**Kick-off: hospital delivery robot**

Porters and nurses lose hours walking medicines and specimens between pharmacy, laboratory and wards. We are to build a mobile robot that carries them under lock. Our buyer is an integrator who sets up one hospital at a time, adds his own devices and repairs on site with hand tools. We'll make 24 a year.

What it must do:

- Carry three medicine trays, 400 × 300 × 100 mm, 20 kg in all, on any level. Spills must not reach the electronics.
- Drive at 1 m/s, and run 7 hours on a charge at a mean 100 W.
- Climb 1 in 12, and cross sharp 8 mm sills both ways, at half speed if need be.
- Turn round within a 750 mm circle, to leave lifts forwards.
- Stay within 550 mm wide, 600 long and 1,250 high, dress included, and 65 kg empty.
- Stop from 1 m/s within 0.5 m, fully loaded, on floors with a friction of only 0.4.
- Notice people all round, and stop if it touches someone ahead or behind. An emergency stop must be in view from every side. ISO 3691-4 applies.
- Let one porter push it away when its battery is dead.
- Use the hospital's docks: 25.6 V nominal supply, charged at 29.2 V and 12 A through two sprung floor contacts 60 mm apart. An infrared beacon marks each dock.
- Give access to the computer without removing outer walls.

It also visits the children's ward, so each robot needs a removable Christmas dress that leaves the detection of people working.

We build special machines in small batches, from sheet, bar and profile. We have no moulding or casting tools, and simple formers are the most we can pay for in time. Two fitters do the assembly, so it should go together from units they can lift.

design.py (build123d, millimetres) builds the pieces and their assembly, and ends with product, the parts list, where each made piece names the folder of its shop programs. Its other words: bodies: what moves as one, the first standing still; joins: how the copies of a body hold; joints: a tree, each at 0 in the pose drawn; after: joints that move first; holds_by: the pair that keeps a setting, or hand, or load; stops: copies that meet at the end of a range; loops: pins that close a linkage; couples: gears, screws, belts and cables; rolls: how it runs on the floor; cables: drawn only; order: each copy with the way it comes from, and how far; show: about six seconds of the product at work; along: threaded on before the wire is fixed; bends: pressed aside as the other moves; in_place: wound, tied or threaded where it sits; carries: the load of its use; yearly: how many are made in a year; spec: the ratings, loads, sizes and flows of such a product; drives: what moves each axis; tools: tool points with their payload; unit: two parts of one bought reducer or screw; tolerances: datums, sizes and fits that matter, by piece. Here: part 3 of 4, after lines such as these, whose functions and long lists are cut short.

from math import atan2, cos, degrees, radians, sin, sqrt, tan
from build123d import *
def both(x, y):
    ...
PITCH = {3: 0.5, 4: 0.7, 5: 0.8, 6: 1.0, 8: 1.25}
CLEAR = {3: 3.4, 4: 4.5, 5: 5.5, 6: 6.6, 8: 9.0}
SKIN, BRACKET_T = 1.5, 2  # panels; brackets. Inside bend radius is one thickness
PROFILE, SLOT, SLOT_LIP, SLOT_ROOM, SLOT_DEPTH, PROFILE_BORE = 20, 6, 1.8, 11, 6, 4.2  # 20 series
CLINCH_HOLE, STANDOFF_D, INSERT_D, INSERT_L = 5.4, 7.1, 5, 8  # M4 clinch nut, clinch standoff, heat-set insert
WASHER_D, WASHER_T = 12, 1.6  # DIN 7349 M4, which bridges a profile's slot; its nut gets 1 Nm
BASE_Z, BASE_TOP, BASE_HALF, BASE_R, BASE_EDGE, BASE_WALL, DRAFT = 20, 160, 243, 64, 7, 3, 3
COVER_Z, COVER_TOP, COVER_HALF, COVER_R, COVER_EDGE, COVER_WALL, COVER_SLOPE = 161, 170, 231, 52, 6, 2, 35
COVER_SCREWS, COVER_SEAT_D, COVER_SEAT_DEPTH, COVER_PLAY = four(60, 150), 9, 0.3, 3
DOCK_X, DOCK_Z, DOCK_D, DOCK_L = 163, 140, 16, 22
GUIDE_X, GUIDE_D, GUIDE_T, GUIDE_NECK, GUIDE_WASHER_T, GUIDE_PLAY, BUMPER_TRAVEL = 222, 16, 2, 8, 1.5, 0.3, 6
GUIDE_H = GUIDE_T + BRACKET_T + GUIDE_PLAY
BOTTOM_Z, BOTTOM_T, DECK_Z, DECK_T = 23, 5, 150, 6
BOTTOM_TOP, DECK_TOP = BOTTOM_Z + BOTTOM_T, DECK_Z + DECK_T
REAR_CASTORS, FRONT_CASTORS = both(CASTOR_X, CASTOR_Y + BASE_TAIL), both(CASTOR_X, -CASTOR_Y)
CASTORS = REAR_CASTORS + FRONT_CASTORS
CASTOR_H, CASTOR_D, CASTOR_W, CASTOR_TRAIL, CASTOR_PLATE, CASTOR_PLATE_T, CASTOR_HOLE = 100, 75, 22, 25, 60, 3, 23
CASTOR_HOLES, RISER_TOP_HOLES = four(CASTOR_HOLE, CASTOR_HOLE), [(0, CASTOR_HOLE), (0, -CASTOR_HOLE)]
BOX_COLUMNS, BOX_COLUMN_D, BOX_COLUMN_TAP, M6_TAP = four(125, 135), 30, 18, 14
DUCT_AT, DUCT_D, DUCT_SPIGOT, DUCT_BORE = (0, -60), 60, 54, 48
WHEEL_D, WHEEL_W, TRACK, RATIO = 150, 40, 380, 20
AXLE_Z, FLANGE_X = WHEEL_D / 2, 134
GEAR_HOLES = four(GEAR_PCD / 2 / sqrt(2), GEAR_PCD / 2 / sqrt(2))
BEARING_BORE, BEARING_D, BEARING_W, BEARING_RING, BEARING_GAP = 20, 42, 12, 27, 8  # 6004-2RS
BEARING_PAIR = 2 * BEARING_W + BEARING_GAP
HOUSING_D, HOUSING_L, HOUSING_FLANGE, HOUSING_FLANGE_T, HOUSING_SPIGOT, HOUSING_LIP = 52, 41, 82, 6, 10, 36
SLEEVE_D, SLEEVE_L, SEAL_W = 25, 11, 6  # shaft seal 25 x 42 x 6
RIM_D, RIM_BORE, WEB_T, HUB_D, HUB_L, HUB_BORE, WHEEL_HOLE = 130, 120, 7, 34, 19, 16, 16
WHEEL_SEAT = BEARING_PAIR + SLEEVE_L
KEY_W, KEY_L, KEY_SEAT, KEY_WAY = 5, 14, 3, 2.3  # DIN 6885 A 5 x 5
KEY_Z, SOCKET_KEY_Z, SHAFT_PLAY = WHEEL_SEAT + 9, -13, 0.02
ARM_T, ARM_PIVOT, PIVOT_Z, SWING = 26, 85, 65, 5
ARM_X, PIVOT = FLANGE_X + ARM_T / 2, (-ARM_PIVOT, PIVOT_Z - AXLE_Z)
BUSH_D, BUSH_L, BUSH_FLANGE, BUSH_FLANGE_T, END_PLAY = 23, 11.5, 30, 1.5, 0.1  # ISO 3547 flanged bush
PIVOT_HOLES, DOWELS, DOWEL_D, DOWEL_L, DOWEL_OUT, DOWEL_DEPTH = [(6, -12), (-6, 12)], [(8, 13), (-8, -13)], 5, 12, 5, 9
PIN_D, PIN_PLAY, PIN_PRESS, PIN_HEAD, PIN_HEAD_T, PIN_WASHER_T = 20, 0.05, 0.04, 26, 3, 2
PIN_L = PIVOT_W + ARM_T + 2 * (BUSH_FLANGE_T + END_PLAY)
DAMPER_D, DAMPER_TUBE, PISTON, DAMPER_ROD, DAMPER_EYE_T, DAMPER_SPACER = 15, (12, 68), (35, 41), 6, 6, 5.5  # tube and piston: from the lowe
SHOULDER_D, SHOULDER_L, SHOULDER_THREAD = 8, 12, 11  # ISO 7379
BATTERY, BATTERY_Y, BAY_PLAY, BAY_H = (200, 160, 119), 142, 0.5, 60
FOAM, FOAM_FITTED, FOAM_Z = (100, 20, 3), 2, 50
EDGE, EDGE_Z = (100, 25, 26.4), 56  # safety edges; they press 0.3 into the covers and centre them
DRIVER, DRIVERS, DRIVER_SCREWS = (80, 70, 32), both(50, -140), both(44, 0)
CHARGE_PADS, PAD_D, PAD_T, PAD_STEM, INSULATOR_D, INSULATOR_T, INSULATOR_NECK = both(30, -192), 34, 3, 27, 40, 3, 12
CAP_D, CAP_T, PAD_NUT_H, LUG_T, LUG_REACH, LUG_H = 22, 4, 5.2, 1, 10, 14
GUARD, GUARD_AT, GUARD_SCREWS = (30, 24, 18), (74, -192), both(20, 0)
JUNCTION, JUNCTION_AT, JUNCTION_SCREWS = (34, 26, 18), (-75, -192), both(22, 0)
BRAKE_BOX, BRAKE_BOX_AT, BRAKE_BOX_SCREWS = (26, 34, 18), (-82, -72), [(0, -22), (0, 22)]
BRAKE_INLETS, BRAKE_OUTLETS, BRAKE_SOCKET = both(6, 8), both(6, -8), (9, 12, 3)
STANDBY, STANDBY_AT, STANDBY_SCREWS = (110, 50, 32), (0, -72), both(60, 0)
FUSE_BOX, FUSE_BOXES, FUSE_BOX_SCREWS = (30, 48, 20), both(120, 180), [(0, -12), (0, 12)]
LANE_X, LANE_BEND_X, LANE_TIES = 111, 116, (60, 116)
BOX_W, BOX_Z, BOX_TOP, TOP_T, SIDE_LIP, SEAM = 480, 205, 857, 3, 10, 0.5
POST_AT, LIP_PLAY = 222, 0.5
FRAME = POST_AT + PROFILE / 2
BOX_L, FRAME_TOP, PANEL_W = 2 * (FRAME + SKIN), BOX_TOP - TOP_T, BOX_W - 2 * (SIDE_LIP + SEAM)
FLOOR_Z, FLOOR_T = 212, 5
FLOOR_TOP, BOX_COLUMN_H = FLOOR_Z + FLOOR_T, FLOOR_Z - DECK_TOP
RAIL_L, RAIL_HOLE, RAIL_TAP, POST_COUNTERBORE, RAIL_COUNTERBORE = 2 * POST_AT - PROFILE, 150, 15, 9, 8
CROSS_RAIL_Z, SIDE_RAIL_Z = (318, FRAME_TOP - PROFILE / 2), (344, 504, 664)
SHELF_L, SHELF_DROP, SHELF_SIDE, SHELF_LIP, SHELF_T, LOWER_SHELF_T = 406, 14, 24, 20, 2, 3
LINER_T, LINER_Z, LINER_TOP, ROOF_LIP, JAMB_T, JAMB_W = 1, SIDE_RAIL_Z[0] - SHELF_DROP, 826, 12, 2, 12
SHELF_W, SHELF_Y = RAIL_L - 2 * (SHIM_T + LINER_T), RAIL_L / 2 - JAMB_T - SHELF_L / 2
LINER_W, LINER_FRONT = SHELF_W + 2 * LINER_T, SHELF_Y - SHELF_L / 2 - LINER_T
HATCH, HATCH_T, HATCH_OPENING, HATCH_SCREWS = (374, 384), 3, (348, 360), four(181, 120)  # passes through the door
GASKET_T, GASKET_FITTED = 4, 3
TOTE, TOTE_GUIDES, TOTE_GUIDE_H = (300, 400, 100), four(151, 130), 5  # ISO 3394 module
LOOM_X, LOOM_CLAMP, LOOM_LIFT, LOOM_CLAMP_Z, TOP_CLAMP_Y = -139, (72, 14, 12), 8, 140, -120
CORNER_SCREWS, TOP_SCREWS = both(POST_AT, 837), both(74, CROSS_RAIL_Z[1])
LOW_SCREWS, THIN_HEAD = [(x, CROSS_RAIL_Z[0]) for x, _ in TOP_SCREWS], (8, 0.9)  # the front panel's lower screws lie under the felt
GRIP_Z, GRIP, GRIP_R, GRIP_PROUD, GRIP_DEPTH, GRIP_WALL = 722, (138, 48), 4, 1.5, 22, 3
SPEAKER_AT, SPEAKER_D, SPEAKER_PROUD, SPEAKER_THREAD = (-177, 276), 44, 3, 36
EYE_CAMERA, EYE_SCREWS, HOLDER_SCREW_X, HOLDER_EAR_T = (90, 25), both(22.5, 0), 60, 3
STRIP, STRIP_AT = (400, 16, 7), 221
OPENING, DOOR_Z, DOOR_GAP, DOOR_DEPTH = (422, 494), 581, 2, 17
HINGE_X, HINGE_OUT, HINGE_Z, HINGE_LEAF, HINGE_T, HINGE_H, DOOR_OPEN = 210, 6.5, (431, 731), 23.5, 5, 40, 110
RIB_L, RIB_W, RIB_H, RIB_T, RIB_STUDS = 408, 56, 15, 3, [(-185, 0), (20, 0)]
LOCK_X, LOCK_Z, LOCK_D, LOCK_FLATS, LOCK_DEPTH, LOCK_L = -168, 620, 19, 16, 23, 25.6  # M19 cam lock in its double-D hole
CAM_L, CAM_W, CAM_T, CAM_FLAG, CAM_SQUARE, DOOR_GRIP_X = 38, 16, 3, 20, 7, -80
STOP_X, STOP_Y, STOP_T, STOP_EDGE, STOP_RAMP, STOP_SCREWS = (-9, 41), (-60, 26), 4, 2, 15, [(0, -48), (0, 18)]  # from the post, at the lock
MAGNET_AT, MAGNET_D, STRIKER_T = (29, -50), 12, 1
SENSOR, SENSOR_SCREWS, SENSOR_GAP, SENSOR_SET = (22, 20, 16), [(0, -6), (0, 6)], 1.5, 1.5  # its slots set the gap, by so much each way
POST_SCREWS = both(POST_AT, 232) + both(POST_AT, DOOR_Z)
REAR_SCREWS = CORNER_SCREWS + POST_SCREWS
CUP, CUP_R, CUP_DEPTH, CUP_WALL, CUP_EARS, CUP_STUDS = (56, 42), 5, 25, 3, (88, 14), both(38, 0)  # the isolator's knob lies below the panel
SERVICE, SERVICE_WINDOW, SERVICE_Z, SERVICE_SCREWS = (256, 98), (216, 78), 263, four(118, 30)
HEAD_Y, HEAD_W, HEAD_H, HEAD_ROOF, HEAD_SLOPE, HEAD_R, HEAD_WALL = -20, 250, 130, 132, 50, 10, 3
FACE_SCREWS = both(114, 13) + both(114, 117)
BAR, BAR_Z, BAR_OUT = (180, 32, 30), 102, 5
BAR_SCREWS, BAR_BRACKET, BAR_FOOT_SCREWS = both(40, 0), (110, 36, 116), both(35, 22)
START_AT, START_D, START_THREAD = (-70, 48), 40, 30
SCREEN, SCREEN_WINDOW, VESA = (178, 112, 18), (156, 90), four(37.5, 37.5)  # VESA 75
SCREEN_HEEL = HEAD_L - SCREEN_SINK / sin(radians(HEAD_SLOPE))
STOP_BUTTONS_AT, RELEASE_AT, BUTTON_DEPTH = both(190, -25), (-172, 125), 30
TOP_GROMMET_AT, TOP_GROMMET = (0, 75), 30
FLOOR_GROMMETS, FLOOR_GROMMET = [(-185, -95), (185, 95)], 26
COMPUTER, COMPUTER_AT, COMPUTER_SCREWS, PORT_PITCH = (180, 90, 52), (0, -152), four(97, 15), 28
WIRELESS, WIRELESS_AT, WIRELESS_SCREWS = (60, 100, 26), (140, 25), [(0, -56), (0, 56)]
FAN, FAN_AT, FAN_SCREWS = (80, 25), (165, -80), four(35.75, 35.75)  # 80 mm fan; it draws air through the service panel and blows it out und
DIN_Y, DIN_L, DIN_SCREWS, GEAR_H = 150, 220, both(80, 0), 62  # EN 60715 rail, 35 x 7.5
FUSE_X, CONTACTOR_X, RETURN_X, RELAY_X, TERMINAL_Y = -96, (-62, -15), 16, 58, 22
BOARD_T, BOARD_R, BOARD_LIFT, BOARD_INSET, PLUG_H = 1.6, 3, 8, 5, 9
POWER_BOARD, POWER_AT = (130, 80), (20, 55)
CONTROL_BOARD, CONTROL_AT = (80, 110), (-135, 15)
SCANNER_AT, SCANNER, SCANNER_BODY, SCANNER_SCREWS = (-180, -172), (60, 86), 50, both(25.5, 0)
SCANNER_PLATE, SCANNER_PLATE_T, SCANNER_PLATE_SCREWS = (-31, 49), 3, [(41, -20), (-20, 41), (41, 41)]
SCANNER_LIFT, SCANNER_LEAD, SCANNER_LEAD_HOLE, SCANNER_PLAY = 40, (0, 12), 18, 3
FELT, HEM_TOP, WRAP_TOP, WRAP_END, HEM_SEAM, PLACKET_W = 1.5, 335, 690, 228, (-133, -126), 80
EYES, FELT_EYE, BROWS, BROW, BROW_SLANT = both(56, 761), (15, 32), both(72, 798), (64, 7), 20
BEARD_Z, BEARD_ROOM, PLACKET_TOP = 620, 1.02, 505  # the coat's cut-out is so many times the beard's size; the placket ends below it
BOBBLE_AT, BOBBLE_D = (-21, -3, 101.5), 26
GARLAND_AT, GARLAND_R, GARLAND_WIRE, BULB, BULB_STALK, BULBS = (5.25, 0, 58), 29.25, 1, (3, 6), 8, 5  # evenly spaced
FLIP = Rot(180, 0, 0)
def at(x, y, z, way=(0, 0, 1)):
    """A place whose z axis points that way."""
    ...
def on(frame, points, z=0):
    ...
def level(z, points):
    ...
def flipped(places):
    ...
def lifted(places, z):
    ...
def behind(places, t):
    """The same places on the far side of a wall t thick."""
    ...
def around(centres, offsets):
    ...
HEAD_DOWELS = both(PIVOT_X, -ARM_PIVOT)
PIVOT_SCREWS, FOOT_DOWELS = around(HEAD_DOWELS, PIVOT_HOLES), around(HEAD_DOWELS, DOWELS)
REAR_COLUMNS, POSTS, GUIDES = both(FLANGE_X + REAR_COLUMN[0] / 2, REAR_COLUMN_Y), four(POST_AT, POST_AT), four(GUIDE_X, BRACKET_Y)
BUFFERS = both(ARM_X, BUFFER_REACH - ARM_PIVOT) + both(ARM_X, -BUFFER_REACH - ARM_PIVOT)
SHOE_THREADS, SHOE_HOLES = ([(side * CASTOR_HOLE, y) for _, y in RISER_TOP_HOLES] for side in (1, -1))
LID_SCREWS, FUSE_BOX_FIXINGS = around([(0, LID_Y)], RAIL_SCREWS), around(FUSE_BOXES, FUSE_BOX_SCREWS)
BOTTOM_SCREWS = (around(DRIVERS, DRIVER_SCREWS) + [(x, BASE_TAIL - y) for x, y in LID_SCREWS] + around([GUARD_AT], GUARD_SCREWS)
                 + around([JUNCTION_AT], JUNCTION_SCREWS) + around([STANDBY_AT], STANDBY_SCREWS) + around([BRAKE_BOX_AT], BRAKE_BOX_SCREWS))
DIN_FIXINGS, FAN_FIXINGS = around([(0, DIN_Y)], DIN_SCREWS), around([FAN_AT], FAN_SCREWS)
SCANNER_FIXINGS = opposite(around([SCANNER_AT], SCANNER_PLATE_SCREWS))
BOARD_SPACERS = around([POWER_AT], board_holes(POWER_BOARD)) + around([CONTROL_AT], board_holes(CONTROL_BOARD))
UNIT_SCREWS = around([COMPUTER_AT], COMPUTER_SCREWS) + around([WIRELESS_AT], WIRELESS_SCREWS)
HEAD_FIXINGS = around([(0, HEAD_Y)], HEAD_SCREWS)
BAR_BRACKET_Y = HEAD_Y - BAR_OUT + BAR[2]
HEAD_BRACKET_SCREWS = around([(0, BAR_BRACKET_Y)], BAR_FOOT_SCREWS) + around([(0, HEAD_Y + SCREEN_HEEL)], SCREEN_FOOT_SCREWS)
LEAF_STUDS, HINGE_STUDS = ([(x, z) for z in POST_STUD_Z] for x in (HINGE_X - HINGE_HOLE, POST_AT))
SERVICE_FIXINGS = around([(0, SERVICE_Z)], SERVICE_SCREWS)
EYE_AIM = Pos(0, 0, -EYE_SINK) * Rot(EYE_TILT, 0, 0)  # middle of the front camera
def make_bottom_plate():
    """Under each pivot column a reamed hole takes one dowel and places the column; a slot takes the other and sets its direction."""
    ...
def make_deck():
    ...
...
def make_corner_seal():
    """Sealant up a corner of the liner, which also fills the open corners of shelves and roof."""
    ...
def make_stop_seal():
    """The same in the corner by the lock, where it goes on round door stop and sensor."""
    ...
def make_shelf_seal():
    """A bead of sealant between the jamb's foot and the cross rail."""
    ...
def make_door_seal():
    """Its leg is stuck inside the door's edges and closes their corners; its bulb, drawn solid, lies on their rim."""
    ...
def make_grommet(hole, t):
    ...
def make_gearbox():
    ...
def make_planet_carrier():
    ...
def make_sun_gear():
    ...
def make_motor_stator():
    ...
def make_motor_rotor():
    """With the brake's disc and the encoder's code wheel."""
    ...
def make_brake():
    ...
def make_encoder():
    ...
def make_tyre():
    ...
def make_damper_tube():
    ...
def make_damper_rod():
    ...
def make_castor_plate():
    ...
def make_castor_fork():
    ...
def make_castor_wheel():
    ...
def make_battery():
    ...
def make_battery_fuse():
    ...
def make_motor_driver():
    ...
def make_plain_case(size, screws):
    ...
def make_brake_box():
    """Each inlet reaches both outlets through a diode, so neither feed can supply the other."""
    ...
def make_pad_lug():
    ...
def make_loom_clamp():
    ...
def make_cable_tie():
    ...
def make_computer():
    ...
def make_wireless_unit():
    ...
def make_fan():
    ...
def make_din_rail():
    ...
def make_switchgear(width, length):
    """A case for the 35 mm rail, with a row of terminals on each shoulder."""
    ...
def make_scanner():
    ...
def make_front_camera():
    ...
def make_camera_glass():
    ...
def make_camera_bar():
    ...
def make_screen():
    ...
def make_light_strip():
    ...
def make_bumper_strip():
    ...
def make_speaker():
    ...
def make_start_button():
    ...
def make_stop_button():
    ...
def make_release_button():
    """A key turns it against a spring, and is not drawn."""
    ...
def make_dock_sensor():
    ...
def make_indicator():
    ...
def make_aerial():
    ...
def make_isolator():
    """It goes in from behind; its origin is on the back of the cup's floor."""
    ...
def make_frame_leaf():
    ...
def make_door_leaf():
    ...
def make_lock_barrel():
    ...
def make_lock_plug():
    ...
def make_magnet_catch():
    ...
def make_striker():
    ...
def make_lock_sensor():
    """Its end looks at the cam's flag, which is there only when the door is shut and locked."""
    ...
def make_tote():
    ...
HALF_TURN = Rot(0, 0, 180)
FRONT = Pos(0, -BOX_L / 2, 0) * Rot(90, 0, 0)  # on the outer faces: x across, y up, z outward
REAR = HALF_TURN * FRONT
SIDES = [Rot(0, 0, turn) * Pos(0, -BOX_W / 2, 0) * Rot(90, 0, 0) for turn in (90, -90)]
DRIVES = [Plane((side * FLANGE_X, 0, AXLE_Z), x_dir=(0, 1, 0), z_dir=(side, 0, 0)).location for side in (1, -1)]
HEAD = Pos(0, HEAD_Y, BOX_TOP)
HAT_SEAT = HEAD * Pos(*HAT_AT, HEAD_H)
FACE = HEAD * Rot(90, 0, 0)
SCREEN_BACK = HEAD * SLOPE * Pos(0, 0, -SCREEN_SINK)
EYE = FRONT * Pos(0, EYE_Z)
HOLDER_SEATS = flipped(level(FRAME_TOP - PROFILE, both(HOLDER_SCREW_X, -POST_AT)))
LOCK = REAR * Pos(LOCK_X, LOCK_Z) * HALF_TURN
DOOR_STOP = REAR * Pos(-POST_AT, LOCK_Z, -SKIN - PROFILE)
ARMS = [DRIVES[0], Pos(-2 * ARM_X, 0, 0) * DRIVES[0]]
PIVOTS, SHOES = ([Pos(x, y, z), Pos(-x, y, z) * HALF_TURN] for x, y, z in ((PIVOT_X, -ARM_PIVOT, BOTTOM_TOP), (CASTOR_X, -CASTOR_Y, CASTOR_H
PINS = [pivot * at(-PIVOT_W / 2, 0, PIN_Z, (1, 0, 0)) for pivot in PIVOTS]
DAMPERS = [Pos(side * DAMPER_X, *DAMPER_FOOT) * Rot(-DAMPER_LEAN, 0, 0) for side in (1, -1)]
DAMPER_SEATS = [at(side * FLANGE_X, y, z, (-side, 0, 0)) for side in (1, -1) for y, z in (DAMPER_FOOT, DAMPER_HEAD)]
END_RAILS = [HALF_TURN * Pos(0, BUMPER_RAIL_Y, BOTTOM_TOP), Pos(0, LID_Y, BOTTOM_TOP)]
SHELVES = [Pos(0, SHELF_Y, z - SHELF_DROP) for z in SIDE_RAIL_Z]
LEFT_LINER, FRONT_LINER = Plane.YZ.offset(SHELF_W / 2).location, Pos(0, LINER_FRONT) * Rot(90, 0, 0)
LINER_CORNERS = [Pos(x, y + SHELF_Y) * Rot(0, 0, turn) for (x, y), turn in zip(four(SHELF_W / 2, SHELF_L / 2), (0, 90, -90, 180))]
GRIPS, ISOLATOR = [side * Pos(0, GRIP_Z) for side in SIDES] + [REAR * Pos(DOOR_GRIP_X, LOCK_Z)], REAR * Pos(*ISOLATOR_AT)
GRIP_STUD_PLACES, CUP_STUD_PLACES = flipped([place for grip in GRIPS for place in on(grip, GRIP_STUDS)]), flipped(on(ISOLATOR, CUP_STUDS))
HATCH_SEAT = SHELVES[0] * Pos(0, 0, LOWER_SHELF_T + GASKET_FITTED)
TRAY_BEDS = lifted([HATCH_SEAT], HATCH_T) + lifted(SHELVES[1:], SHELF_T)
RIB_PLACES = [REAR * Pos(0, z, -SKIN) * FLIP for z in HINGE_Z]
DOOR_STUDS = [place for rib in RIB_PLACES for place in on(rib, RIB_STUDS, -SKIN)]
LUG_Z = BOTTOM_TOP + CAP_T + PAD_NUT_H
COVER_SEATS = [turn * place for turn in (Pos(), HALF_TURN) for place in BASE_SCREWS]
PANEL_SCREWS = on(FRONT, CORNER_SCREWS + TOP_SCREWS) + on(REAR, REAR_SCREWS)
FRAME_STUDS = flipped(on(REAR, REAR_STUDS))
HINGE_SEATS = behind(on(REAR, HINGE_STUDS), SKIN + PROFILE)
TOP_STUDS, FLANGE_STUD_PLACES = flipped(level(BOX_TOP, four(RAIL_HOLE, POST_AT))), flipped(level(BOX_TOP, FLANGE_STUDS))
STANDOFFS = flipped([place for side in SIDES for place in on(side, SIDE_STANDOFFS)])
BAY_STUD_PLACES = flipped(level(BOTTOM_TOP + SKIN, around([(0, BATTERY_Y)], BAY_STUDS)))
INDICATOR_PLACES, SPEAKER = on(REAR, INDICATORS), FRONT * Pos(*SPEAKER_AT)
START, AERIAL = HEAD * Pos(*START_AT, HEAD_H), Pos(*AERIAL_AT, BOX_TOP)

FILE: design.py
STOP_BUTTONS, RELEASE = level(BOX_TOP, STOP_BUTTONS_AT), Pos(*RELEASE_AT, BOX_TOP)
BOARD_Z, SCANNER_Z = FLOOR_TOP + BOARD_LIFT, FLOOR_TOP + SCANNER_LIFT

SCANNERS = [turn * Pos(*SCANNER_AT, SCANNER_Z) for turn in (Pos(), HALF_TURN)]


def in_drives(*places):
    return [drive * place for drive in DRIVES for place in places]


def on_axle(*heights):
    """In both drives, at these heights above the inner bearing's shoulder."""
    return in_drives(*[Pos(0, 0, ARM_T + z) for z in heights])


PLACES = {
    # chassis
    "Bottom plate": [Pos(0, 0, BOTTOM_Z)],
    "Deck": [Pos(0, 0, DECK_Z)],
    "Pivot column": PIVOTS,
    "Pivot pin": PINS,
    "Foot dowel": level(BOTTOM_TOP - DOWEL_OUT, FOOT_DOWELS),
    "Head dowel": level(DECK_Z + DOWEL_OUT - DOWEL_L, HEAD_DOWELS),
    "Pivot foot screw": flipped(level(BOTTOM_Z, PIVOT_SCREWS)),
    "Pivot head screw": level(DECK_TOP, PIVOT_SCREWS),
    "Rear column": level(BOTTOM_TOP, REAR_COLUMNS),
    "Column foot screw": flipped(level(BOTTOM_Z, REAR_COLUMNS)),
    "Column head screw": level(DECK_TOP, REAR_COLUMNS),
    "Castor riser": level(CASTOR_H, REAR_CASTORS),
    "Riser screw": level(DECK_TOP, around(REAR_CASTORS, RISER_TOP_HOLES)),
    "Castor plate": level(0, CASTORS),
    "Castor fork": level(0, CASTORS),
    "Castor wheel": [at(x, y + CASTOR_TRAIL, CASTOR_D / 2, (1, 0, 0)) for x, y in CASTORS],
    "Castor screw": flipped(level(CASTOR_H - CASTOR_PLATE_T, around(REAR_CASTORS, CASTOR_HOLES))),
    "Box column": level(DECK_TOP, BOX_COLUMNS),
    "Box column foot screw": flipped(level(DECK_Z, BOX_COLUMNS)),
    "Box column head screw": level(FLOOR_TOP, BOX_COLUMNS),
    "Cable duct": level(DECK_TOP, [DUCT_AT]),
    # drives: the first half of each list is the left one's
    **{name: DRIVES for name in ("Gearbox", "Planet carrier", "Sun gear", "Motor stator", "Motor rotor", "Brake", "Encoder")},
    "Swing arm": ARMS,
    "Bush": [place for arm in ARMS for place in (arm * Pos(*PIVOT, ARM_T), arm * Pos(*PIVOT) * FLIP)],
    "Pin washer": lifted(PINS, PIN_L),
    "Pin screw": lifted(PINS, PIN_L + PIN_WASHER_T),
    "Castor shoe": SHOES,
    "Nose screw": flipped([place for shoe in SHOES for place in on(shoe, SHOE_HOLES, -CASTOR_PLATE_T)]),
    "Shoe screw": flipped([place for shoe in SHOES for place in on(shoe, SHOE_THREADS, -CASTOR_PLATE_T)]),
    "Bearing housing": on_axle(0),
    "Housing screw": in_drives(*level(ARM_T + HOUSING_FLANGE_T, GEAR_HOLES)),
    "Bearing inner ring": on_axle(0, BEARING_W + BEARING_GAP),
    "Bearing outer ring": on_axle(0, BEARING_W + BEARING_GAP),
    "Inner spacer": on_axle(BEARING_W),
    "Outer spacer": on_axle(BEARING_W),
    "Circlip": on_axle(BEARING_PAIR),
    "Shaft seal": on_axle(HOUSING_L - SEAL_W - 1),
    "Seal sleeve": on_axle(BEARING_PAIR),
    "Axle": on_axle(0),
    "Key": in_drives(Pos(HUB_BORE / 2 - KEY_SEAT, 0, ARM_T + KEY_Z) * Rot(0, 90, 0)),
    "Wheel": on_axle(WHEEL_SEAT),
    "Tyre": in_drives(Pos(0, 0, TRACK / 2 - FLANGE_X)),
    "Wheel washer": on_axle(WHEEL_SEAT + HUB_L),
    "Wheel screw": on_axle(WHEEL_SEAT + HUB_L + 2),
    "Buffer": flipped(level(DECK_Z, BUFFERS)),
    "Damper tube": DAMPERS,
    "Damper rod": DAMPERS,
    "Damper spacer": DAMPER_SEATS,
    "Damper screw": DAMPER_SEATS,
    # battery and front bay
    "Battery bay": [Pos(0, BATTERY_Y, BOTTOM_TOP)],
    "Bay stud": BAY_STUD_PLACES,
    "Bay nut": lifted(BAY_STUD_PLACES, SKIN + BOTTOM_T),
    "Battery": [Pos(0, BATTERY_Y, BOTTOM_TOP + SKIN)],
    "Battery pad": [END_RAILS[1] * Pos(0, 0, FOAM_Z) * Rot(90, 0, 0)],
    "Battery lid": END_RAILS[1:],
    "Lid screw": level(BOTTOM_TOP + BRACKET_T, LID_SCREWS),
    "Battery fuse": flipped(level(DECK_Z, FUSE_BOXES[1:])),
    "Charge fuse": flipped(level(DECK_Z, FUSE_BOXES[:1])),
    "Fuse screw": flipped(level(DECK_Z - FUSE_BOX[2], FUSE_BOX_FIXINGS)),
    "Bumper rail": END_RAILS[:1],
    "Bumper strip": [rail * Pos(0, BRACKET_T, EDGE_Z - BOTTOM_TOP) * Rot(-90, 0, 0) for rail in END_RAILS],
    "Standby battery": level(BOTTOM_TOP, [STANDBY_AT]),
    "Junction box": level(BOTTOM_TOP, [JUNCTION_AT]),
    "Brake box": level(BOTTOM_TOP, [BRAKE_BOX_AT]),
    "Motor driver": level(BOTTOM_TOP, DRIVERS),
    "Bottom screw": level(BOTTOM_TOP + BRACKET_T, BOTTOM_SCREWS),
    "Pad insulator": level(BOTTOM_Z, CHARGE_PADS),
    "Charge pad": level(BOTTOM_Z - INSULATOR_T, CHARGE_PADS),
    "Pad cap": level(BOTTOM_TOP, CHARGE_PADS),
    "Pad nut": level(BOTTOM_TOP + CAP_T, CHARGE_PADS),
    "Pad lug": level(LUG_Z, CHARGE_PADS),
    "Lug nut": level(LUG_Z + LUG_T, CHARGE_PADS),
    "Charge guard": level(BOTTOM_TOP, [GUARD_AT]),
    "Cable tie": flipped(level(DECK_Z, [p for y in LANE_TIES for p in both(LANE_X, y)])),
    # base covers
    "Cover guide": level(BOTTOM_TOP, GUIDES),
    "Guide washer": level(BOTTOM_TOP + GUIDE_H, GUIDES),
    "Guide screw": level(BOTTOM_TOP + GUIDE_H + GUIDE_WASHER_T, GUIDES),
    "Cover bracket": [Rot(0, 0, turn) * BRACKET_SEAT for turn in (90, -90)],
    "Cover nut": behind(COVER_SEATS, BASE_WALL + BRACKET_T),
    "Cover screw": COVER_SEATS,
    "Front base cover": [Pos(0, 0, BASE_Z)],
    "Rear base cover": [Pos(0, 0, BASE_Z) * HALF_TURN],
    "Dock sensor": [DOCK_SENSOR],
    "Dock sensor nut": behind([DOCK_SENSOR], BASE_WALL),
    "Deck cover": [Pos(0, 0, COVER_Z)],
    "Cover spacer": level(DECK_TOP, COVER_SCREWS),
    "Deck cover screw": level(COVER_TOP - COVER_SEAT_DEPTH, COVER_SCREWS),
    # floor and electronics
    "Floor": [Pos(0, 0, FLOOR_Z)],
    "Floor grommet": level(FLOOR_Z, FLOOR_GROMMETS),
    "Light strip": [Rot(0, 0, turn) * Pos(0, -STRIP_AT, FLOOR_Z) * FLIP for turn in (0, 90, 180, 270)],
    "Computer": level(FLOOR_TOP, [COMPUTER_AT]),
    "Wireless unit": level(FLOOR_TOP, [WIRELESS_AT]),
    "Unit screw": level(FLOOR_TOP + 2, UNIT_SCREWS),
    "Fan": level(FLOOR_TOP, [FAN_AT]),
    "Fan screw": level(FLOOR_TOP + FAN[1], FAN_FIXINGS),
    "DIN rail": [Pos(0, DIN_Y, FLOOR_TOP)],
    "DIN rail screw": level(FLOOR_TOP + 1, DIN_FIXINGS),
    "Return terminal": [Pos(RETURN_X, DIN_Y, FLOOR_TOP)],
    "Fuse holder": [Pos(FUSE_X, DIN_Y, FLOOR_TOP)],
    "Contactor": [Pos(x, DIN_Y, FLOOR_TOP) for x in CONTACTOR_X],
    "Safety relay": [Pos(RELAY_X, DIN_Y, FLOOR_TOP)],
    "Board spacer": level(FLOOR_TOP, BOARD_SPACERS),
    "Power board": level(BOARD_Z, [POWER_AT]),
    "Control board": level(BOARD_Z, [CONTROL_AT]),
    "Board screw": level(BOARD_Z + BOARD_T, BOARD_SPACERS),
    "Scanner spacer": level(FLOOR_TOP, SCANNER_FIXINGS),
    "Scanner plate": SCANNERS,
    "Scanner": flipped(SCANNERS),
    "Scanner screw": [place for scanner in SCANNERS for place in on(scanner, SCANNER_SCREWS, SCANNER_PLATE_T)],
    "Scanner plate screw": level(SCANNER_Z + SCANNER_PLATE_T, SCANNER_FIXINGS),
    # frame
    "Post": [Pos(x, y, FLOOR_TOP) * Rot(0, 0, 180 * (y > 0)) for x, y in POSTS],
    "Post screw": flipped(level(FLOOR_Z, POSTS)),
    "Rail": [Plane((0, y, z), x_dir=holes, z_dir=(1, 0, 0)).location for z, holes in zip(CROSS_RAIL_Z, ((0, -1, 0), (0, 0, 1))) for y in (-POST_AT, POST_AT)]
            + [Pos(x, 0, z) * Rot(0, 0, 180 * (x < 0)) * Rot(90, 0, 0) for z in SIDE_RAIL_Z for x in (POST_AT, -POST_AT)],
    "Cross rail screw": [at(x * (FRAME - SLOT_DEPTH) / POST_AT, y, z, (x, 0, 0)) for z in CROSS_RAIL_Z for x, y in POSTS],
    "Side rail screw": [at(x, y * (FRAME - SLOT_DEPTH) / POST_AT, z, (0, y, 0)) for z in SIDE_RAIL_Z for x, y in POSTS],
    "Post nut": lifted(on(FRONT, CORNER_SCREWS + POST_SCREWS) + on(REAR, REAR_SCREWS), -SKIN) + [place * Rot(0, 180, 0) for place in on(DOOR_STOP, STOP_SCREWS)],
    "Rail nut": [place * Rot(0, 0, 90) for place in on(FRONT, LOW_SCREWS + TOP_SCREWS, -SKIN) + HOLDER_SEATS],
    "Lower shelf": SHELVES[:1],
    "Shelf": SHELVES[1:],
    "Shelf shim": [Pos(x, 0, z) * Rot(0, 0, turn) * Rot(90, 0, 0) for z in SIDE_RAIL_Z for x, turn in ((LINER_W / 2, 90), (-LINER_W / 2, -90))],
    "Left liner": [LEFT_LINER],
    "Right liner": [Pos(-SHELF_W - LINER_T, 0) * LEFT_LINER],
    "Front liner": [FRONT_LINER],
    "Liner roof": [Pos(0, SHELF_Y, LINER_TOP) * FLIP],
    "Door jamb": lifted([REAR], -SKIN - PROFILE),
    "Stop seal": LINER_CORNERS[:1],
    "Corner seal": LINER_CORNERS[1:],
    "Shelf seal": [Pos(0, RAIL_L / 2, LINER_Z)],
    "Hatch": [HATCH_SEAT],
    "Hatch gasket": lifted([HATCH_SEAT], -GASKET_T),
    "Hatch nut": flipped(on(SHELVES[0], HATCH_SCREWS)),
    "Hatch screw": on(HATCH_SEAT, HATCH_SCREWS, HATCH_T),
    "Tray guide": flipped([place for bed in TRAY_BEDS for place in on(bed, TOTE_GUIDES)]),
    "Loom clamp": on(FRONT_LINER, [(LOOM_X, shelf.position.Z + LOOM_CLAMP_Z) for shelf in SHELVES]) + flipped(level(FRAME_TOP, [(LOOM_X, TOP_CLAMP_Y)])),
    "Shelf screw": [place * Pos(0, 0, (BOX_W - SHELF_W) / 2 + (LOWER_SHELF_T if place.position.Z < SIDE_RAIL_Z[0] + 1 else SHELF_T)) for place in STANDOFFS],
    "Tote": TRAY_BEDS[:2],
    # panels
    "Side panel": SIDES,
    "Standoff": STANDOFFS,
    "Grip": GRIPS,
    "Grip stud": GRIP_STUD_PLACES,
    "Grip nut": lifted(GRIP_STUD_PLACES, SKIN + GRIP_WALL),
    "Front panel": [FRONT],
    "Rear panel": [REAR],
    "Panel screw": PANEL_SCREWS,
    "Front screw": on(FRONT, POST_SCREWS + LOW_SCREWS),
    "Panel stud": FRAME_STUDS,
    "Panel washer": lifted(FRAME_STUDS, SKIN + PROFILE),
    "Panel nut": lifted(FRAME_STUDS, SKIN + PROFILE + WASHER_T),
    "Camera holder": [EYE],
    "Holder screw": lifted(HOLDER_SEATS, HOLDER_EAR_T),
    "Front camera": [EYE * EYE_AIM],
    "Camera glass": [EYE * EYE_AIM],
    "Camera screw": behind(on(EYE * EYE_AIM, EYE_SCREWS), EYE_CAMERA[1] / 2 + 3),
    "Speaker": [SPEAKER],
    "Speaker nut": behind([SPEAKER], SKIN),
    "Indicator": INDICATOR_PLACES,
    "Indicator nut": behind(INDICATOR_PLACES, SKIN),
    "Isolator cup": [ISOLATOR],
    "Cup stud": CUP_STUD_PLACES,
    "Cup nut": lifted(CUP_STUD_PLACES, SKIN + CUP_WALL),
    "Isolator": lifted([ISOLATOR], -CUP_DEPTH),
    "Isolator nut": lifted([ISOLATOR], CUP_WALL - CUP_DEPTH),
    "Service panel": [REAR * Pos(0, SERVICE_Z)],
    "Service nut": behind(on(REAR, SERVICE_FIXINGS), SKIN),
    "Service screw": on(REAR, SERVICE_FIXINGS, SKIN),
    # door
    **{name: [REAR * Pos(0, DOOR_Z) * FLIP] for name in ("Door", "Door seal")},
    "Frame leaf": [REAR * Pos(HINGE_X, z, HINGE_OUT) for z in HINGE_Z],
    "Door leaf": [REAR * Pos(HINGE_X, z, HINGE_OUT) for z in HINGE_Z],
    "Hinge nut": behind(on(REAR, LEAF_STUDS), SKIN + RIB_T),
    "Hinge post washer": HINGE_SEATS,
    "Hinge post nut": lifted(HINGE_SEATS, WASHER_T),
    "Door rib": RIB_PLACES,
    "Door stud": DOOR_STUDS,
    "Rib nut": lifted(DOOR_STUDS, SKIN + RIB_T),
    "Door stop": [DOOR_STOP],
    "Door stop screw": behind(on(DOOR_STOP, STOP_SCREWS), STOP_T),
    "Magnet catch": on(DOOR_STOP, [MAGNET_AT]),
    "Magnet nut": behind(on(DOOR_STOP, [MAGNET_AT]), STOP_T),
    "Striker": flipped(on(DOOR_STOP, [MAGNET_AT], PROFILE)),
    "Lock sensor": behind([DOOR_STOP], STOP_T),
    "Sensor screw": behind(on(DOOR_STOP, SENSOR_SCREWS), STOP_T + SENSOR[2]),
    "Lock barrel": [LOCK],
    "Lock plug": [LOCK],
    "Lock nut": behind([LOCK], SKIN),
    "Lock cam": lifted([LOCK], -LOCK_L),
    "Cam screw": behind([LOCK], LOCK_L + CAM_T),
    # top and head
    "Top": [Pos(0, 0, FRAME_TOP)],
    "Top stud": TOP_STUDS,
    "Top washer": lifted(TOP_STUDS, TOP_T + PROFILE),
    "Top nut": lifted(TOP_STUDS, TOP_T + PROFILE + WASHER_T),
    "Flange stud": FLANGE_STUD_PLACES,
    "Flange nut": lifted(FLANGE_STUD_PLACES, TOP_T + SKIN),
    "Top grommet": level(FRAME_TOP, [TOP_GROMMET_AT]),
    "Stop button": STOP_BUTTONS,
    "Stop button nut": behind(STOP_BUTTONS, TOP_T),
    "Release button": [RELEASE],
    "Release nut": behind([RELEASE], TOP_T),
    "Aerial": [AERIAL],
    "Aerial nut": behind([AERIAL], TOP_T),
    "Head": [HEAD],
    "Head insert": on(FACE, FACE_SCREWS, -SKIN) + flipped(level(BOX_TOP, HEAD_FIXINGS)),
    "Head screw": flipped(level(FRAME_TOP, HEAD_FIXINGS)),
    "Face plate": [FACE],
    "Face screw": on(FACE, FACE_SCREWS),
    "Start button": [START],
    "Start button nut": behind([START], HEAD_WALL),
    "Bar bracket": [Pos(0, BAR_BRACKET_Y, BOX_TOP)],
    "Camera bar": [FACE * Pos(0, BAR_Z, BAR_OUT - BAR[2])],
    "Bar screw": behind(on(FACE * Pos(0, BAR_Z, BAR_OUT - BAR[2]), BAR_SCREWS), BRACKET_T),
    "Screen bracket": [HEAD * Pos(0, SCREEN_HEEL)],
    "Screen": [SCREEN_BACK],
    "Screen screw": behind(on(SCREEN_BACK, VESA), BRACKET_T),
    "Bracket nut": level(BOX_TOP + BRACKET_T, HEAD_BRACKET_SCREWS),
    "Bracket screw": flipped(level(FRAME_TOP, HEAD_BRACKET_SCREWS)),
    # Christmas dress
    "Wrap": [Pos()],
    "Hem": [Pos()],

    "Hem end": [SIDES[0] * Pos((WRAP_END + HEM_SEAM[1]) / 2, (BOX_Z + HEM_TOP) / 2)],
    "Placket": [FRONT * Pos(0, (HEM_TOP + PLACKET_TOP) / 2, LIP_PLAY + FELT)],
    "Beard": [FRONT * Pos(0, BEARD_Z)],
    "Felt eye": on(FRONT, EYES),
    "Felt brow": [place * Rot(0, 0, side * BROW_SLANT) for place, side in zip(on(FRONT, BROWS), (1, -1))],
    "Hat": [HAT_SEAT],
    "Hat brim": [HAT_SEAT],
    "Hat bobble": [HAT_SEAT * Pos(*BOBBLE_AT)],
    "Hat garland": [HAT_SEAT * Pos(*GARLAND_AT)],
}


def copies(name, piece):
    return [place * piece for place in PLACES[name]]


if __name__ == "__main__":
    assembly = Compound(children=[
        *copies("Bottom plate", make_bottom_plate()),  # Bottom plate
        *copies("Deck", make_deck()),  # Deck
        *copies("Pivot column", make_pivot_column()),  # Pivot column
        *copies("Foot dowel", make_dowel()),  # Foot dowel
        *copies("Head dowel", make_dowel()),  # Head dowel
        *copies("Pivot foot screw", make_button_screw(6, 16)),  # Pivot foot screw
        *copies("Pivot head screw", make_cap_screw(6, 16)),  # Pivot head screw
        *copies("Rear column", make_rear_column()),  # Rear column
        *copies("Column foot screw", make_button_screw(5, 16)),  # Column foot screw
        *copies("Column head screw", make_button_screw(5, 16)),  # Column head screw
        *copies("Castor riser", make_castor_riser()),  # Castor riser
        *copies("Riser screw", make_sunk_screw(6, 16)),  # Riser screw
        *copies("Castor plate", make_castor_plate()),  # Castor plate
        *copies("Castor fork", make_castor_fork()),  # Castor fork
        *copies("Castor wheel", make_castor_wheel()),  # Castor wheel
        *copies("Castor screw", make_button_screw(6, 12)),  # Castor screw
        *copies("Box column", make_box_column()),  # Box column
        *copies("Box column foot screw", make_cap_screw(8, 20)),  # Box column foot screw
        *copies("Box column head screw", make_cap_screw(8, 20)),  # Box column head screw
        *copies("Cable duct", make_cable_duct()),  # Cable duct
        *copies("Swing arm", make_swing_arm()),  # Swing arm
        *copies("Gearbox", make_gearbox()),  # Gearbox
        *copies("Planet carrier", make_planet_carrier()),  # Planet carrier
        *copies("Sun gear", make_sun_gear()),  # Sun gear
        *copies("Motor stator", make_motor_stator()),  # Motor stator
        *copies("Motor rotor", make_motor_rotor()),  # Motor rotor
        *copies("Brake", make_brake()),  # Brake
        *copies("Encoder", make_encoder()),  # Encoder
        *copies("Bush", make_bush()),  # Bush
        *copies("Pivot pin", make_pivot_pin()),  # Pivot pin
        *copies("Pin washer", tube(CLEAR[6], BUSH_FLANGE, PIN_WASHER_T)),  # Pin washer
        *copies("Pin screw", make_button_screw(6, 16)),  # Pin screw
        *copies("Castor shoe", make_castor_shoe()),  # Castor shoe
        *copies("Nose screw", make_button_screw(6, 25)),  # Nose screw
        *copies("Shoe screw", make_button_screw(6, 12)),  # Shoe screw
        *copies("Bearing housing", make_bearing_housing()),  # Bearing housing
        *copies("Housing screw", make_cap_screw(5, 40)),  # Housing screw
        *copies("Bearing inner ring", tube(BEARING_BORE, BEARING_RING, BEARING_W)),  # Bearing inner ring
        *copies("Bearing outer ring", tube(BEARING_RING + 0.2, BEARING_D, BEARING_W)),  # Bearing outer ring
        *copies("Inner spacer", make_inner_spacer()),  # Inner spacer
        *copies("Outer spacer", make_outer_spacer()),  # Outer spacer
        *copies("Circlip", make_circlip()),  # Circlip
        *copies("Shaft seal", make_shaft_seal()),  # Shaft seal
        *copies("Seal sleeve", make_seal_sleeve()),  # Seal sleeve
        *copies("Axle", make_axle()),  # Axle
        *copies("Key", make_key()),  # Key
        *copies("Wheel", make_wheel()),  # Wheel
        *copies("Tyre", make_tyre()),  # Tyre
        *copies("Wheel washer", tube(CLEAR[6], 22, 2)),  # Wheel washer
        *copies("Wheel screw", make_button_screw(6, 16)),  # Wheel screw
        *copies("Buffer", make_buffer()),  # Buffer
        *copies("Damper tube", make_damper_tube()),  # Damper tube
        *copies("Damper rod", make_damper_rod()),  # Damper rod
        *copies("Damper spacer", tube(SHOULDER_D + 0.2, DAMPER_D - 1, DAMPER_SPACER)),  # Damper spacer
        *copies("Damper screw", make_shoulder_screw()),  # Damper screw
        *copies("Battery bay", make_battery_bay()),  # Battery bay
        *copies("Bay stud", make_stud(12)),  # Bay stud
        *copies("Bay nut", make_lock_nut(4, 7, 3.2, 1.8)),  # Bay nut
        *copies("Battery", make_battery()),  # Battery
        *copies("Battery pad", make_battery_pad()),  # Battery pad
        *copies("Battery lid", make_battery_lid()),  # Battery lid
        *copies("Lid screw", make_cap_screw(4, 8)),  # Lid screw
        *copies("Battery fuse", make_battery_fuse()),  # Battery fuse
        *copies("Charge fuse", make_battery_fuse()),  # Charge fuse
        *copies("Fuse screw", make_button_screw(4, 25)),  # Fuse screw
        *copies("Bumper rail", make_bumper_rail()),  # Bumper rail
        *copies("Bumper strip", make_bumper_strip()),  # Bumper strip
        *copies("Motor driver", make_motor_driver()),  # Motor driver
        *copies("Bottom screw", make_button_screw(4, 8)),  # Bottom screw
        *copies("Pad insulator", make_pad_insulator()),  # Pad insulator
        *copies("Charge pad", make_charge_pad()),  # Charge pad
        *copies("Pad cap", make_pad_cap()),  # Pad cap
        *copies("Pad nut", make_nut(6, 10, PAD_NUT_H)),  # Pad nut
        *copies("Pad lug", make_pad_lug()),  # Pad lug
        *copies("Lug nut", make_lock_nut(6, 10, 5.2, 1.8)),  # Lug nut
        *copies("Charge guard", make_plain_case(GUARD, GUARD_SCREWS)),  # Charge guard
        *copies("Standby battery", make_plain_case(STANDBY, STANDBY_SCREWS)),  # Standby battery
        *copies("Junction box", make_plain_case(JUNCTION, JUNCTION_SCREWS)),  # Junction box
        *copies("Brake box", make_brake_box()),  # Brake box
        *copies("Cable tie", make_cable_tie()),  # Cable tie
        *copies("Cover guide", make_cover_guide()),  # Cover guide
        *copies("Guide washer", tube(4.3, GUIDE_D, GUIDE_WASHER_T)),  # Guide washer
        *copies("Guide screw", make_button_screw(4, 12)),  # Guide screw
        *copies("Cover bracket", make_cover_bracket()),  # Cover bracket
        *copies("Cover nut", make_clinch_nut()),  # Cover nut
        *copies("Cover screw", make_button_screw(4, 8)),  # Cover screw
        *copies("Front base cover", make_front_base_cover()),  # Front base cover
        *copies("Rear base cover", make_rear_base_cover()),  # Rear base cover
        *copies("Dock sensor", make_dock_sensor()),  # Dock sensor
        *copies("Dock sensor nut", make_nut(DOCK_D, 19, 3)),  # Dock sensor nut
        *copies("Deck cover", make_deck_cover()),  # Deck cover
        *copies("Cover spacer", make_spacer(4, 7, COVER_TOP - COVER_WALL - DECK_TOP, 6)),  # Cover spacer
        *copies("Deck cover screw", make_button_screw(4, 8)),  # Deck cover screw
        *copies("Floor", make_floor()),  # Floor
        *copies("Floor grommet", make_grommet(FLOOR_GROMMET, FLOOR_T)),  # Floor grommet
        *copies("Light strip", make_light_strip()),  # Light strip
        *copies("Computer", make_computer()),  # Computer
        *copies("Wireless unit", make_wireless_unit()),  # Wireless unit
        *copies("Unit screw", make_button_screw(4, 8)),  # Unit screw
        *copies("Fan", make_fan()),  # Fan
        *copies("Fan screw", make_button_screw(4, 30)),  # Fan screw
        *copies("DIN rail", make_din_rail()),  # DIN rail
        *copies("DIN rail screw", make_button_screw(4, 6)),  # DIN rail screw
        *copies("Return terminal", make_switchgear(16, 60)),  # Return terminal
        *copies("Fuse holder", make_switchgear(17.5, 80)),  # Fuse holder
        *copies("Contactor", make_switchgear(45, 64)),  # Contactor
        *copies("Safety relay", make_switchgear(67.5, 90)),  # Safety relay
        *copies("Board spacer", make_spacer(3, 5.5, BOARD_LIFT, 5)),  # Board spacer
        *copies("Power board", make_power_board()),  # Power board
        *copies("Control board", make_control_board()),  # Control board
        *copies("Board screw", make_button_screw(3, 6)),  # Board screw
        *copies("Scanner spacer", make_spacer(3, 5.5, SCANNER_LIFT, 5)),  # Scanner spacer
        *copies("Scanner plate", make_scanner_plate()),  # Scanner plate
        *copies("Scanner", make_scanner()),  # Scanner
        *copies("Scanner screw", make_button_screw(3, 8)),  # Scanner screw
        *copies("Scanner plate screw", make_button_screw(3, 8)),  # Scanner plate screw
        *copies("Post", make_post()),  # Post
        *copies("Post screw", make_button_screw(5, 16)),  # Post screw
        *copies("Rail", make_rail()),  # Rail
        *copies("Cross rail screw", make_cap_screw(5, 25)),  # Cross rail screw
        *copies("Side rail screw", make_cap_screw(5, 25)),  # Side rail screw
        *copies("Post nut", make_slot_nut()),  # Post nut
        *copies("Rail nut", make_slot_nut()),  # Rail nut
        *copies("Lower shelf", make_lower_shelf()),  # Lower shelf
        *copies("Shelf", make_shelf()),  # Shelf
        *copies("Shelf shim", make_shelf_shim()),  # Shelf shim
        *copies("Left liner", make_left_liner()),  # Left liner
        *copies("Right liner", make_right_liner()),  # Right liner
        *copies("Front liner", make_front_liner()),  # Front liner
        *copies("Liner roof", make_liner_roof()),  # Liner roof
        *copies("Door jamb", make_door_jamb()),  # Door jamb
        *copies("Stop seal", make_stop_seal()),  # Stop seal
        *copies("Corner seal", make_corner_seal()),  # Corner seal
        *copies("Shelf seal", make_shelf_seal()),  # Shelf seal
        *copies("Hatch", make_hatch()),  # Hatch
        *copies("Hatch gasket", make_hatch_gasket()),  # Hatch gasket
        *copies("Hatch nut", make_clinch_nut()),  # Hatch nut
        *copies("Hatch screw", make_knurled_screw(4, 12)),  # Hatch screw
        *copies("Tray guide", make_tray_guide()),  # Tray guide
        *copies("Loom clamp", make_loom_clamp()),  # Loom clamp
        *copies("Shelf screw", make_button_screw(4, 25)),  # Shelf screw
        *copies("Tote", make_tote()),  # Tote
        *copies("Side panel", make_side_panel()),  # Side panel
        *copies("Standoff", tube(4, STANDOFF_D, BOX_W / 2 - FRAME + SLOT_DEPTH)),  # Standoff
        *copies("Grip", make_grip()),  # Grip
        *copies("Grip stud", make_stud(12)),  # Grip stud
        *copies("Grip nut", make_lock_nut(4, 7, 3.2, 1.8)),  # Grip nut
        *copies("Front panel", make_front_panel()),  # Front panel
        *copies("Rear panel", make_rear_panel()),  # Rear panel
        *copies("Panel screw", make_button_screw(4, 6)),  # Panel screw
        *copies("Front screw", make_thin_screw(4, 6)),  # Front screw
        *copies("Panel stud", make_stud(30)),  # Panel stud
        *copies("Panel washer", tube(4.3, WASHER_D, WASHER_T)),  # Panel washer
        *copies("Panel nut", make_lock_nut(4, 7, 3.2, 1.8)),  # Panel nut
        *copies("Camera holder", make_camera_holder()),  # Camera holder
        *copies("Holder screw", make_button_screw(4, 8)),  # Holder screw
        *copies("Front camera", make_front_camera()),  # Front camera
        *copies("Camera glass", make_camera_glass()),  # Camera glass
        *copies("Camera screw", make_button_screw(3, 6)),  # Camera screw
        *copies("Speaker", make_speaker()),  # Speaker
        *copies("Speaker nut", make_nut(SPEAKER_THREAD, 41, 4)),  # Speaker nut
        *copies("Indicator", make_indicator()),  # Indicator
        *copies("Indicator nut", make_nut(22, 27, 4)),  # Indicator nut
        *copies("Isolator cup", make_isolator_cup()),  # Isolator cup
        *copies("Cup stud", make_stud(12)),  # Cup stud
        *copies("Cup nut", make_lock_nut(4, 7, 3.2, 1.8)),  # Cup nut
        *copies("Isolator", make_isolator()),  # Isolator
        *copies("Isolator nut", make_nut(22, 27, 4)),  # Isolator nut
        *copies("Service panel", make_service_panel()),  # Service panel
        *copies("Service nut", make_clinch_nut()),  # Service nut
        *copies("Service screw", make_button_screw(4, 6)),  # Service screw
        *copies("Door", make_door()),  # Door
        *copies("Door seal", make_door_seal()),  # Door seal
        *copies("Frame leaf", make_frame_leaf()),  # Frame leaf
        *copies("Door leaf", make_door_leaf()),  # Door leaf
        *copies("Hinge post washer", tube(4.3, WASHER_D, WASHER_T)),  # Hinge post washer
        *copies("Hinge post nut", make_lock_nut(4, 7, 3.2, 1.8)),  # Hinge post nut
        *copies("Hinge nut", make_lock_nut(4, 7, 3.2, 1.8)),  # Hinge nut
        *copies("Door rib", make_door_rib()),  # Door rib
        *copies("Door stud", make_stud(12)),  # Door stud
        *copies("Rib nut", make_lock_nut(4, 7, 3.2, 1.8)),  # Rib nut
        *copies("Door stop", make_door_stop()),  # Door stop
        *copies("Door stop screw", make_button_screw(4, 8)),  # Door stop screw
        *copies("Magnet catch", make_magnet_catch()),  # Magnet catch
        *copies("Magnet nut", make_lock_nut(4, 7, 3.2, 1.8)),  # Magnet nut
        *copies("Striker", make_striker()),  # Striker
        *copies("Lock sensor", make_lock_sensor()),  # Lock sensor
        *copies("Sensor screw", make_button_screw(3, 20)),  # Sensor screw
        *copies("Lock barrel", make_lock_barrel()),  # Lock barrel
        *copies("Lock plug", make_lock_plug()),  # Lock plug
        *copies("Lock nut", make_nut(LOCK_D, 22, 4)),  # Lock nut
        *copies("Lock cam", make_lock_cam()),  # Lock cam
        *copies("Cam screw", make_button_screw(5, 8)),  # Cam screw
        *copies("Top", make_top()),  # Top
        *copies("Top stud", make_stud(30)),  # Top stud
        *copies("Top washer", tube(4.3, WASHER_D, WASHER_T)),  # Top washer
        *copies("Top nut", make_lock_nut(4, 7, 3.2, 1.8)),  # Top nut
        *copies("Flange stud", make_stud(12)),  # Flange stud
        *copies("Flange nut", make_lock_nut(4, 7, 3.2, 1.8)),  # Flange nut
        *copies("Top grommet", make_grommet(TOP_GROMMET, TOP_T)),  # Top grommet
        *copies("Stop button", make_stop_button()),  # Stop button
        *copies("Stop button nut", make_nut(22, 27, 4)),  # Stop button nut
        *copies("Release button", make_release_button()),  # Release button
        *copies("Release nut", make_nut(22, 27, 4)),  # Release nut
        *copies("Aerial", make_aerial()),  # Aerial
        *copies("Aerial nut", make_nut(12, 15, 3)),  # Aerial nut
        *copies("Head", make_head()),  # Head
        *copies("Head insert", make_insert()),  # Head insert
        *copies("Head screw", make_button_screw(4, 10)),  # Head screw
        *copies("Face plate", make_face_plate()),  # Face plate
        *copies("Face screw", make_button_screw(4, 8)),  # Face screw
        *copies("Start button", make_start_button()),  # Start button
        *copies("Start button nut", make_nut(START_THREAD, 35, 4)),  # Start button nut
        *copies("Bar bracket", make_bar_bracket()),  # Bar bracket
        *copies("Camera bar", make_camera_bar()),  # Camera bar
        *copies("Bar screw", make_button_screw(3, 6)),  # Bar screw
        *copies("Screen bracket", make_screen_bracket()),  # Screen bracket
        *copies("Screen", make_screen()),  # Screen
        *copies("Screen screw", make_button_screw(4, 8)),  # Screen screw
        *copies("Bracket nut", make_clinch_nut()),  # Bracket nut
        *copies("Bracket screw", make_button_screw(4, 8)),  # Bracket screw
        *copies("Wrap", make_wrap()),  # Wrap
        *copies("Hem", make_hem()),  # Hem
        *copies("Hem end", make_hem_end()),  # Hem end
        *copies("Placket", make_placket()),  # Placket
        *copies("Beard", make_beard()),  # Beard
        *copies("Felt eye", make_felt_eye()),  # Felt eye
        *copies("Felt brow", make_felt_brow()),  # Felt brow
        *copies("Hat", make_hat()),  # Hat
        *copies("Hat brim", make_hat_brim()),  # Hat brim
        *copies("Hat bobble", make_hat_bobble()),  # Hat bobble
        *copies("Hat garland", make_hat_garland()),  # Hat garland
    ])


# ---------------------------------------------------------------- the product
def every(*names):
    return [f"{name}-{k + 1}" for name in names for k in range(len(PLACES[name]))]


def of_side(side, *names):
    """The first (0) or second (1) half of the copies: in the drives, the left or the right one's."""
    return [copy for name in names for copy in every(name)[side * len(PLACES[name]) // 2:(side + 1) * len(PLACES[name]) // 2]]


def pairs(first, second, how):
    """Joins each copy of first to its share of second."""
    a, b = every(first), every(second)
    return [[copy, b[k * len(b) // len(a)], how] for k, copy in enumerate(a)]


def made(name, material, finish, **more):
    return {name: {"folder": name.lower().replace(" ", "_"), "material": material, "finish": finish, **more}}


def standard(size, *names, finish="zinc steel"):
    return {name: {"bought": size, "finish": finish} for name in names}


def unit(name, sold_as, material, finish, grams, *threads, **more):
    return {name: {"bought": sold_as, "material": material, "finish": finish, "grams": grams, **({"threads": list(threads)} if threads else {}), **more}}


def thread(d, z0, z1, xy=(0, 0), male=False, pitch=None):
    return {"male": male, "d": d, "pitch": pitch or PITCH[d], "from": [*xy, z0], "to": [*xy, z1]}


def panel_part(name, sold_as, finish, grams, d, depth, nut_h=4):
    """A part with a threaded barrel, and its nut."""
    return {**unit(name, sold_as, "PC", finish, grams, thread(d, 0, -depth, male=True, pitch=1)), **panel_nut(f"{name} nut", d, nut_h)}


def panel_nut(name, d, h=4):
    return {name: {"bought": f"panel nut M{d} x 1", "material": "brass C360", "finish": "nickel", "threads": [thread(d, 0, h, pitch=1)]}}


def way(place, sign=1):
    return [round(sign * v, 4) + 0.0 for v in place.z_axis.direction]


def put(name, travel=40, sign=1, only=None, via=None):
    """Steps that bring the copies in along their own z axis, or against it; via leads on from there out of the box."""
    steps = {}
    for copy, place in zip(every(name), PLACES[name]):
        if only is None or copy in only:
            steps.setdefault(tuple(way(place, sign)), []).append(copy)
    if via:
        return [{"put": names, "path": [[travel * v for v in direction], *via]} for direction, names in steps.items()]
    return [{"put": names, "from": list(direction), "travel": travel} for direction, names in steps.items()]


def come(names, direction, travel):
    return [{"put": names, "from": direction, "travel": travel}]


def group(name, steps):
    return [{"group": name, "steps": steps}]


def cable(d, colour, *corners, first="chassis"):
    """Straight runs between the corners, with a bend of four diameters at each, or what the runs allow."""
    points = [Vector(p) for p in corners]
    runs = [b - a for a, b in zip(points, points[1:])]
    room = [run.length * (0.99 if k in (0, len(runs) - 1) else 0.495) for k, run in enumerate(runs)]
    through = [(points[0], runs[0])]
    for k, (corner, before, after) in enumerate(zip(points[1:], runs, runs[1:])):
        cut = min(4 * d * tan(radians(before.get_angle(after)) / 2), room[k], room[k + 1])
        through += [(corner - before.normalized() * cut, before), (corner + after.normalized() * cut, after)]
    through.append((points[-1], runs[-1]))
    return {"d": d, "finish": f"{colour} rubber",
            "through": [["chassis" if k else first, [round(v, 2) for v in p], [round(v, 4) for v in run.normalized()]] for k, (p, run) in enumerate(through)]}


def rise(point, z):
    return (point[0], point[1], z)


def arch(a, b, z, *between):
    """Up from one socket, across at height z, and down into another."""
    return [a, rise(a, z), *[(x, y, z) for x, y in between], rise(b, z), b]


def socket(centre, plugs):
    return {name: (centre[0] + x, centre[1] + y, BOARD_Z + BOARD_T + PLUG_H) for name, (x, y) in plugs.items()}


def terminal(x, side, along=0):
    """On a case on the rail; side 1 is its rear row."""
    return (x + along, DIN_Y + side * TERMINAL_Y, FLOOR_TOP + GEAR_H - 1)


def down_duct(start, name):
    """Up from a socket in the box, across, and down the duct into the base."""
    x, y, high, low = DUCT_WAYS[name]
    return arch(start, (DUCT_AT[0] + x, DUCT_AT[1] + y, low), high)


def to_base(start, name, end, *between):
    return [*down_duct(start, name), *into(end, DUCT_WAYS[name][3], *between)]


def into(end, z, *between):
    return [*[(x, y, z) for x, y in between], rise(end, z), end]


def driver_socket(side, x, row):
    return (side * (DRIVERS[0][0] + x), DRIVERS[0][1] + row * (DRIVER[1] / 2 - 10), BOTTOM_TOP + DRIVER[2] + 6)


def rear_port(k, z):
    """Out of the computer's port and up to height z."""
    port = (COMPUTER_AT[0] + PORT_PITCH * (k - 2.5), COMPUTER_AT[1] + COMPUTER[1] / 2 + 2, FLOOR_TOP + 24)
    return [port, shifted(port, y=15), rise(shifted(port, y=15), z)]


def junction(k, row):
    return (JUNCTION_AT[0] + 8 * (k - 1.5), JUNCTION_AT[1] + 7 * row, BOTTOM_TOP + JUNCTION[2])


def brake_sockets(row):
    return [(x, y, BOTTOM_TOP + BRAKE_BOX[2] + BRAKE_SOCKET[2]) for x, y in around([BRAKE_BOX_AT], row)]


def end_port(k):
    return (COMPUTER_AT[0] - COMPUTER[0] / 2 - 2, COMPUTER_AT[1] + 22 * k, FLOOR_TOP + 30)


def shifted(point, x=0, y=0, z=0):
    return (point[0] + x, point[1] + y, point[2] + z)


def riser(x, z0):
    """Up in front of the shelves and back under the top, through the four clamps."""
    return [(x, TOP_CLAMP_Y, z0), (x, RISER_Y, z0), (x, RISER_Y, UNDER_TOP), (x, TOP_CLAMP_Y + 30, UNDER_TOP)]


def from_riser(name):
    """On from the riser's foot, and down the duct into the base."""
    x, y, high, low = DUCT_WAYS[name]
    return [(DUCT_AT[0] + x, DUCT_AT[1] + y, z) for z in (high, low)]


def to_head(x, y, z):
    return [(TOP_GROMMET_AT[0] + x, TOP_GROMMET_AT[1] + y, h) for h in (UNDER_TOP - 16, z)]


def beside_button(place, turn, *runs):
    """Out of the side of a switch in the top, and clear of the liner's roof."""
    return [tuple((place * Rot(0, 0, turn) * Pos(11 + run, 0, 5 - BUTTON_DEPTH)).position) for run in runs]


def behind_part(place, *depths):
    return [tuple((place * Pos(0, 0, -depth)).position) for depth in depths]


LEFT_RIGHT = (("left", 1), ("right", -1))
GEAR_MOTOR = "gear motor 24 V 150 W brushless, planetary gearbox 20:1, with spring brake 0.32 Nm and 1024-line encoder"
CASTOR, HINGE, CAM_LOCK = "swivel castor 75 mm, 60 kg", "torque hinge 1 Nm, 43 x 40, with M4 studs and 110 degree stop", "cam lock M19 double-D, quarter turn"
DAMPER = "hydraulic damper 15 x 25, both ways, no gas spring, 2 N s/mm, 800 N, eyes 8.1"

DEPTH_CAMERA, SANTA_HAT, SLOT_NUT = "depth camera 90 x 25 x 25, USB 5 V 3.5 W", "small Santa hat, brim 97", "slot nut M4 with spring ball, slot 6"
AL, AL_SHEET, AL_PROFILE, STEEL_SHEET, STAINLESS = "aluminium 6061-T6", "aluminium 5052-H32", "aluminium 6063-T6", "galvanised steel DX51D", "stainless steel 303"
WHITE, NAVY, BLACK = "#efece6 paint", "#0b1126 plastic", "black plastic"
ARM_PARTS = ("Swing arm", "Gearbox", "Motor stator", "Brake", "Encoder", "Bush", "Bearing housing", "Housing screw", "Bearing outer ring", "Outer spacer", "Circlip", "Shaft seal",
             "Castor shoe", "Nose screw", "Shoe screw")
WHEEL_PARTS = ("Wheel", "Tyre", "Axle", "Key", "Planet carrier", "Bearing inner ring", "Inner spacer", "Seal sleeve", "Wheel washer", "Wheel screw")
GRIP_PARTS = [[f"Grip-{k + 1}", *every("Grip stud")[4 * k:4 * k + 4], *every("Grip nut")[4 * k:4 * k + 4]] for k in range(len(GRIPS))]
DOOR_PARTS = every("Door", "Door seal", "Door leaf", "Lock barrel", "Lock nut", "Hinge nut", "Door rib", "Door stud", "Rib nut", "Striker") + GRIP_PARTS[2]
LOCK_PARTS, COVER_NUT_HOSTS = every("Lock plug", "Lock cam", "Cam screw"), (1, 1, 2, 2, 2, 2, 1, 1)
MOTOR_PARTS = ("Gearbox", "Planet carrier", "Sun gear", "Motor stator", "Motor rotor", "Brake", "Encoder")
UP, DOWN, AHEAD, ASTERN = [0, 0, 1], [0, 0, -1], [0, -1, 0], [0, 1, 0]
OUT_AHEAD = [[0, 0, SHELF_LIP], [0, -450, 0]]  # over a shelf's lip

# Cable lanes
RISER_Y, UNDER_TOP = LINER_FRONT - LOOM_LIFT, FRAME_TOP - LOOM_LIFT
PLUS_Z, MINUS_Z, SIGNAL_Z = 138, 125, 118
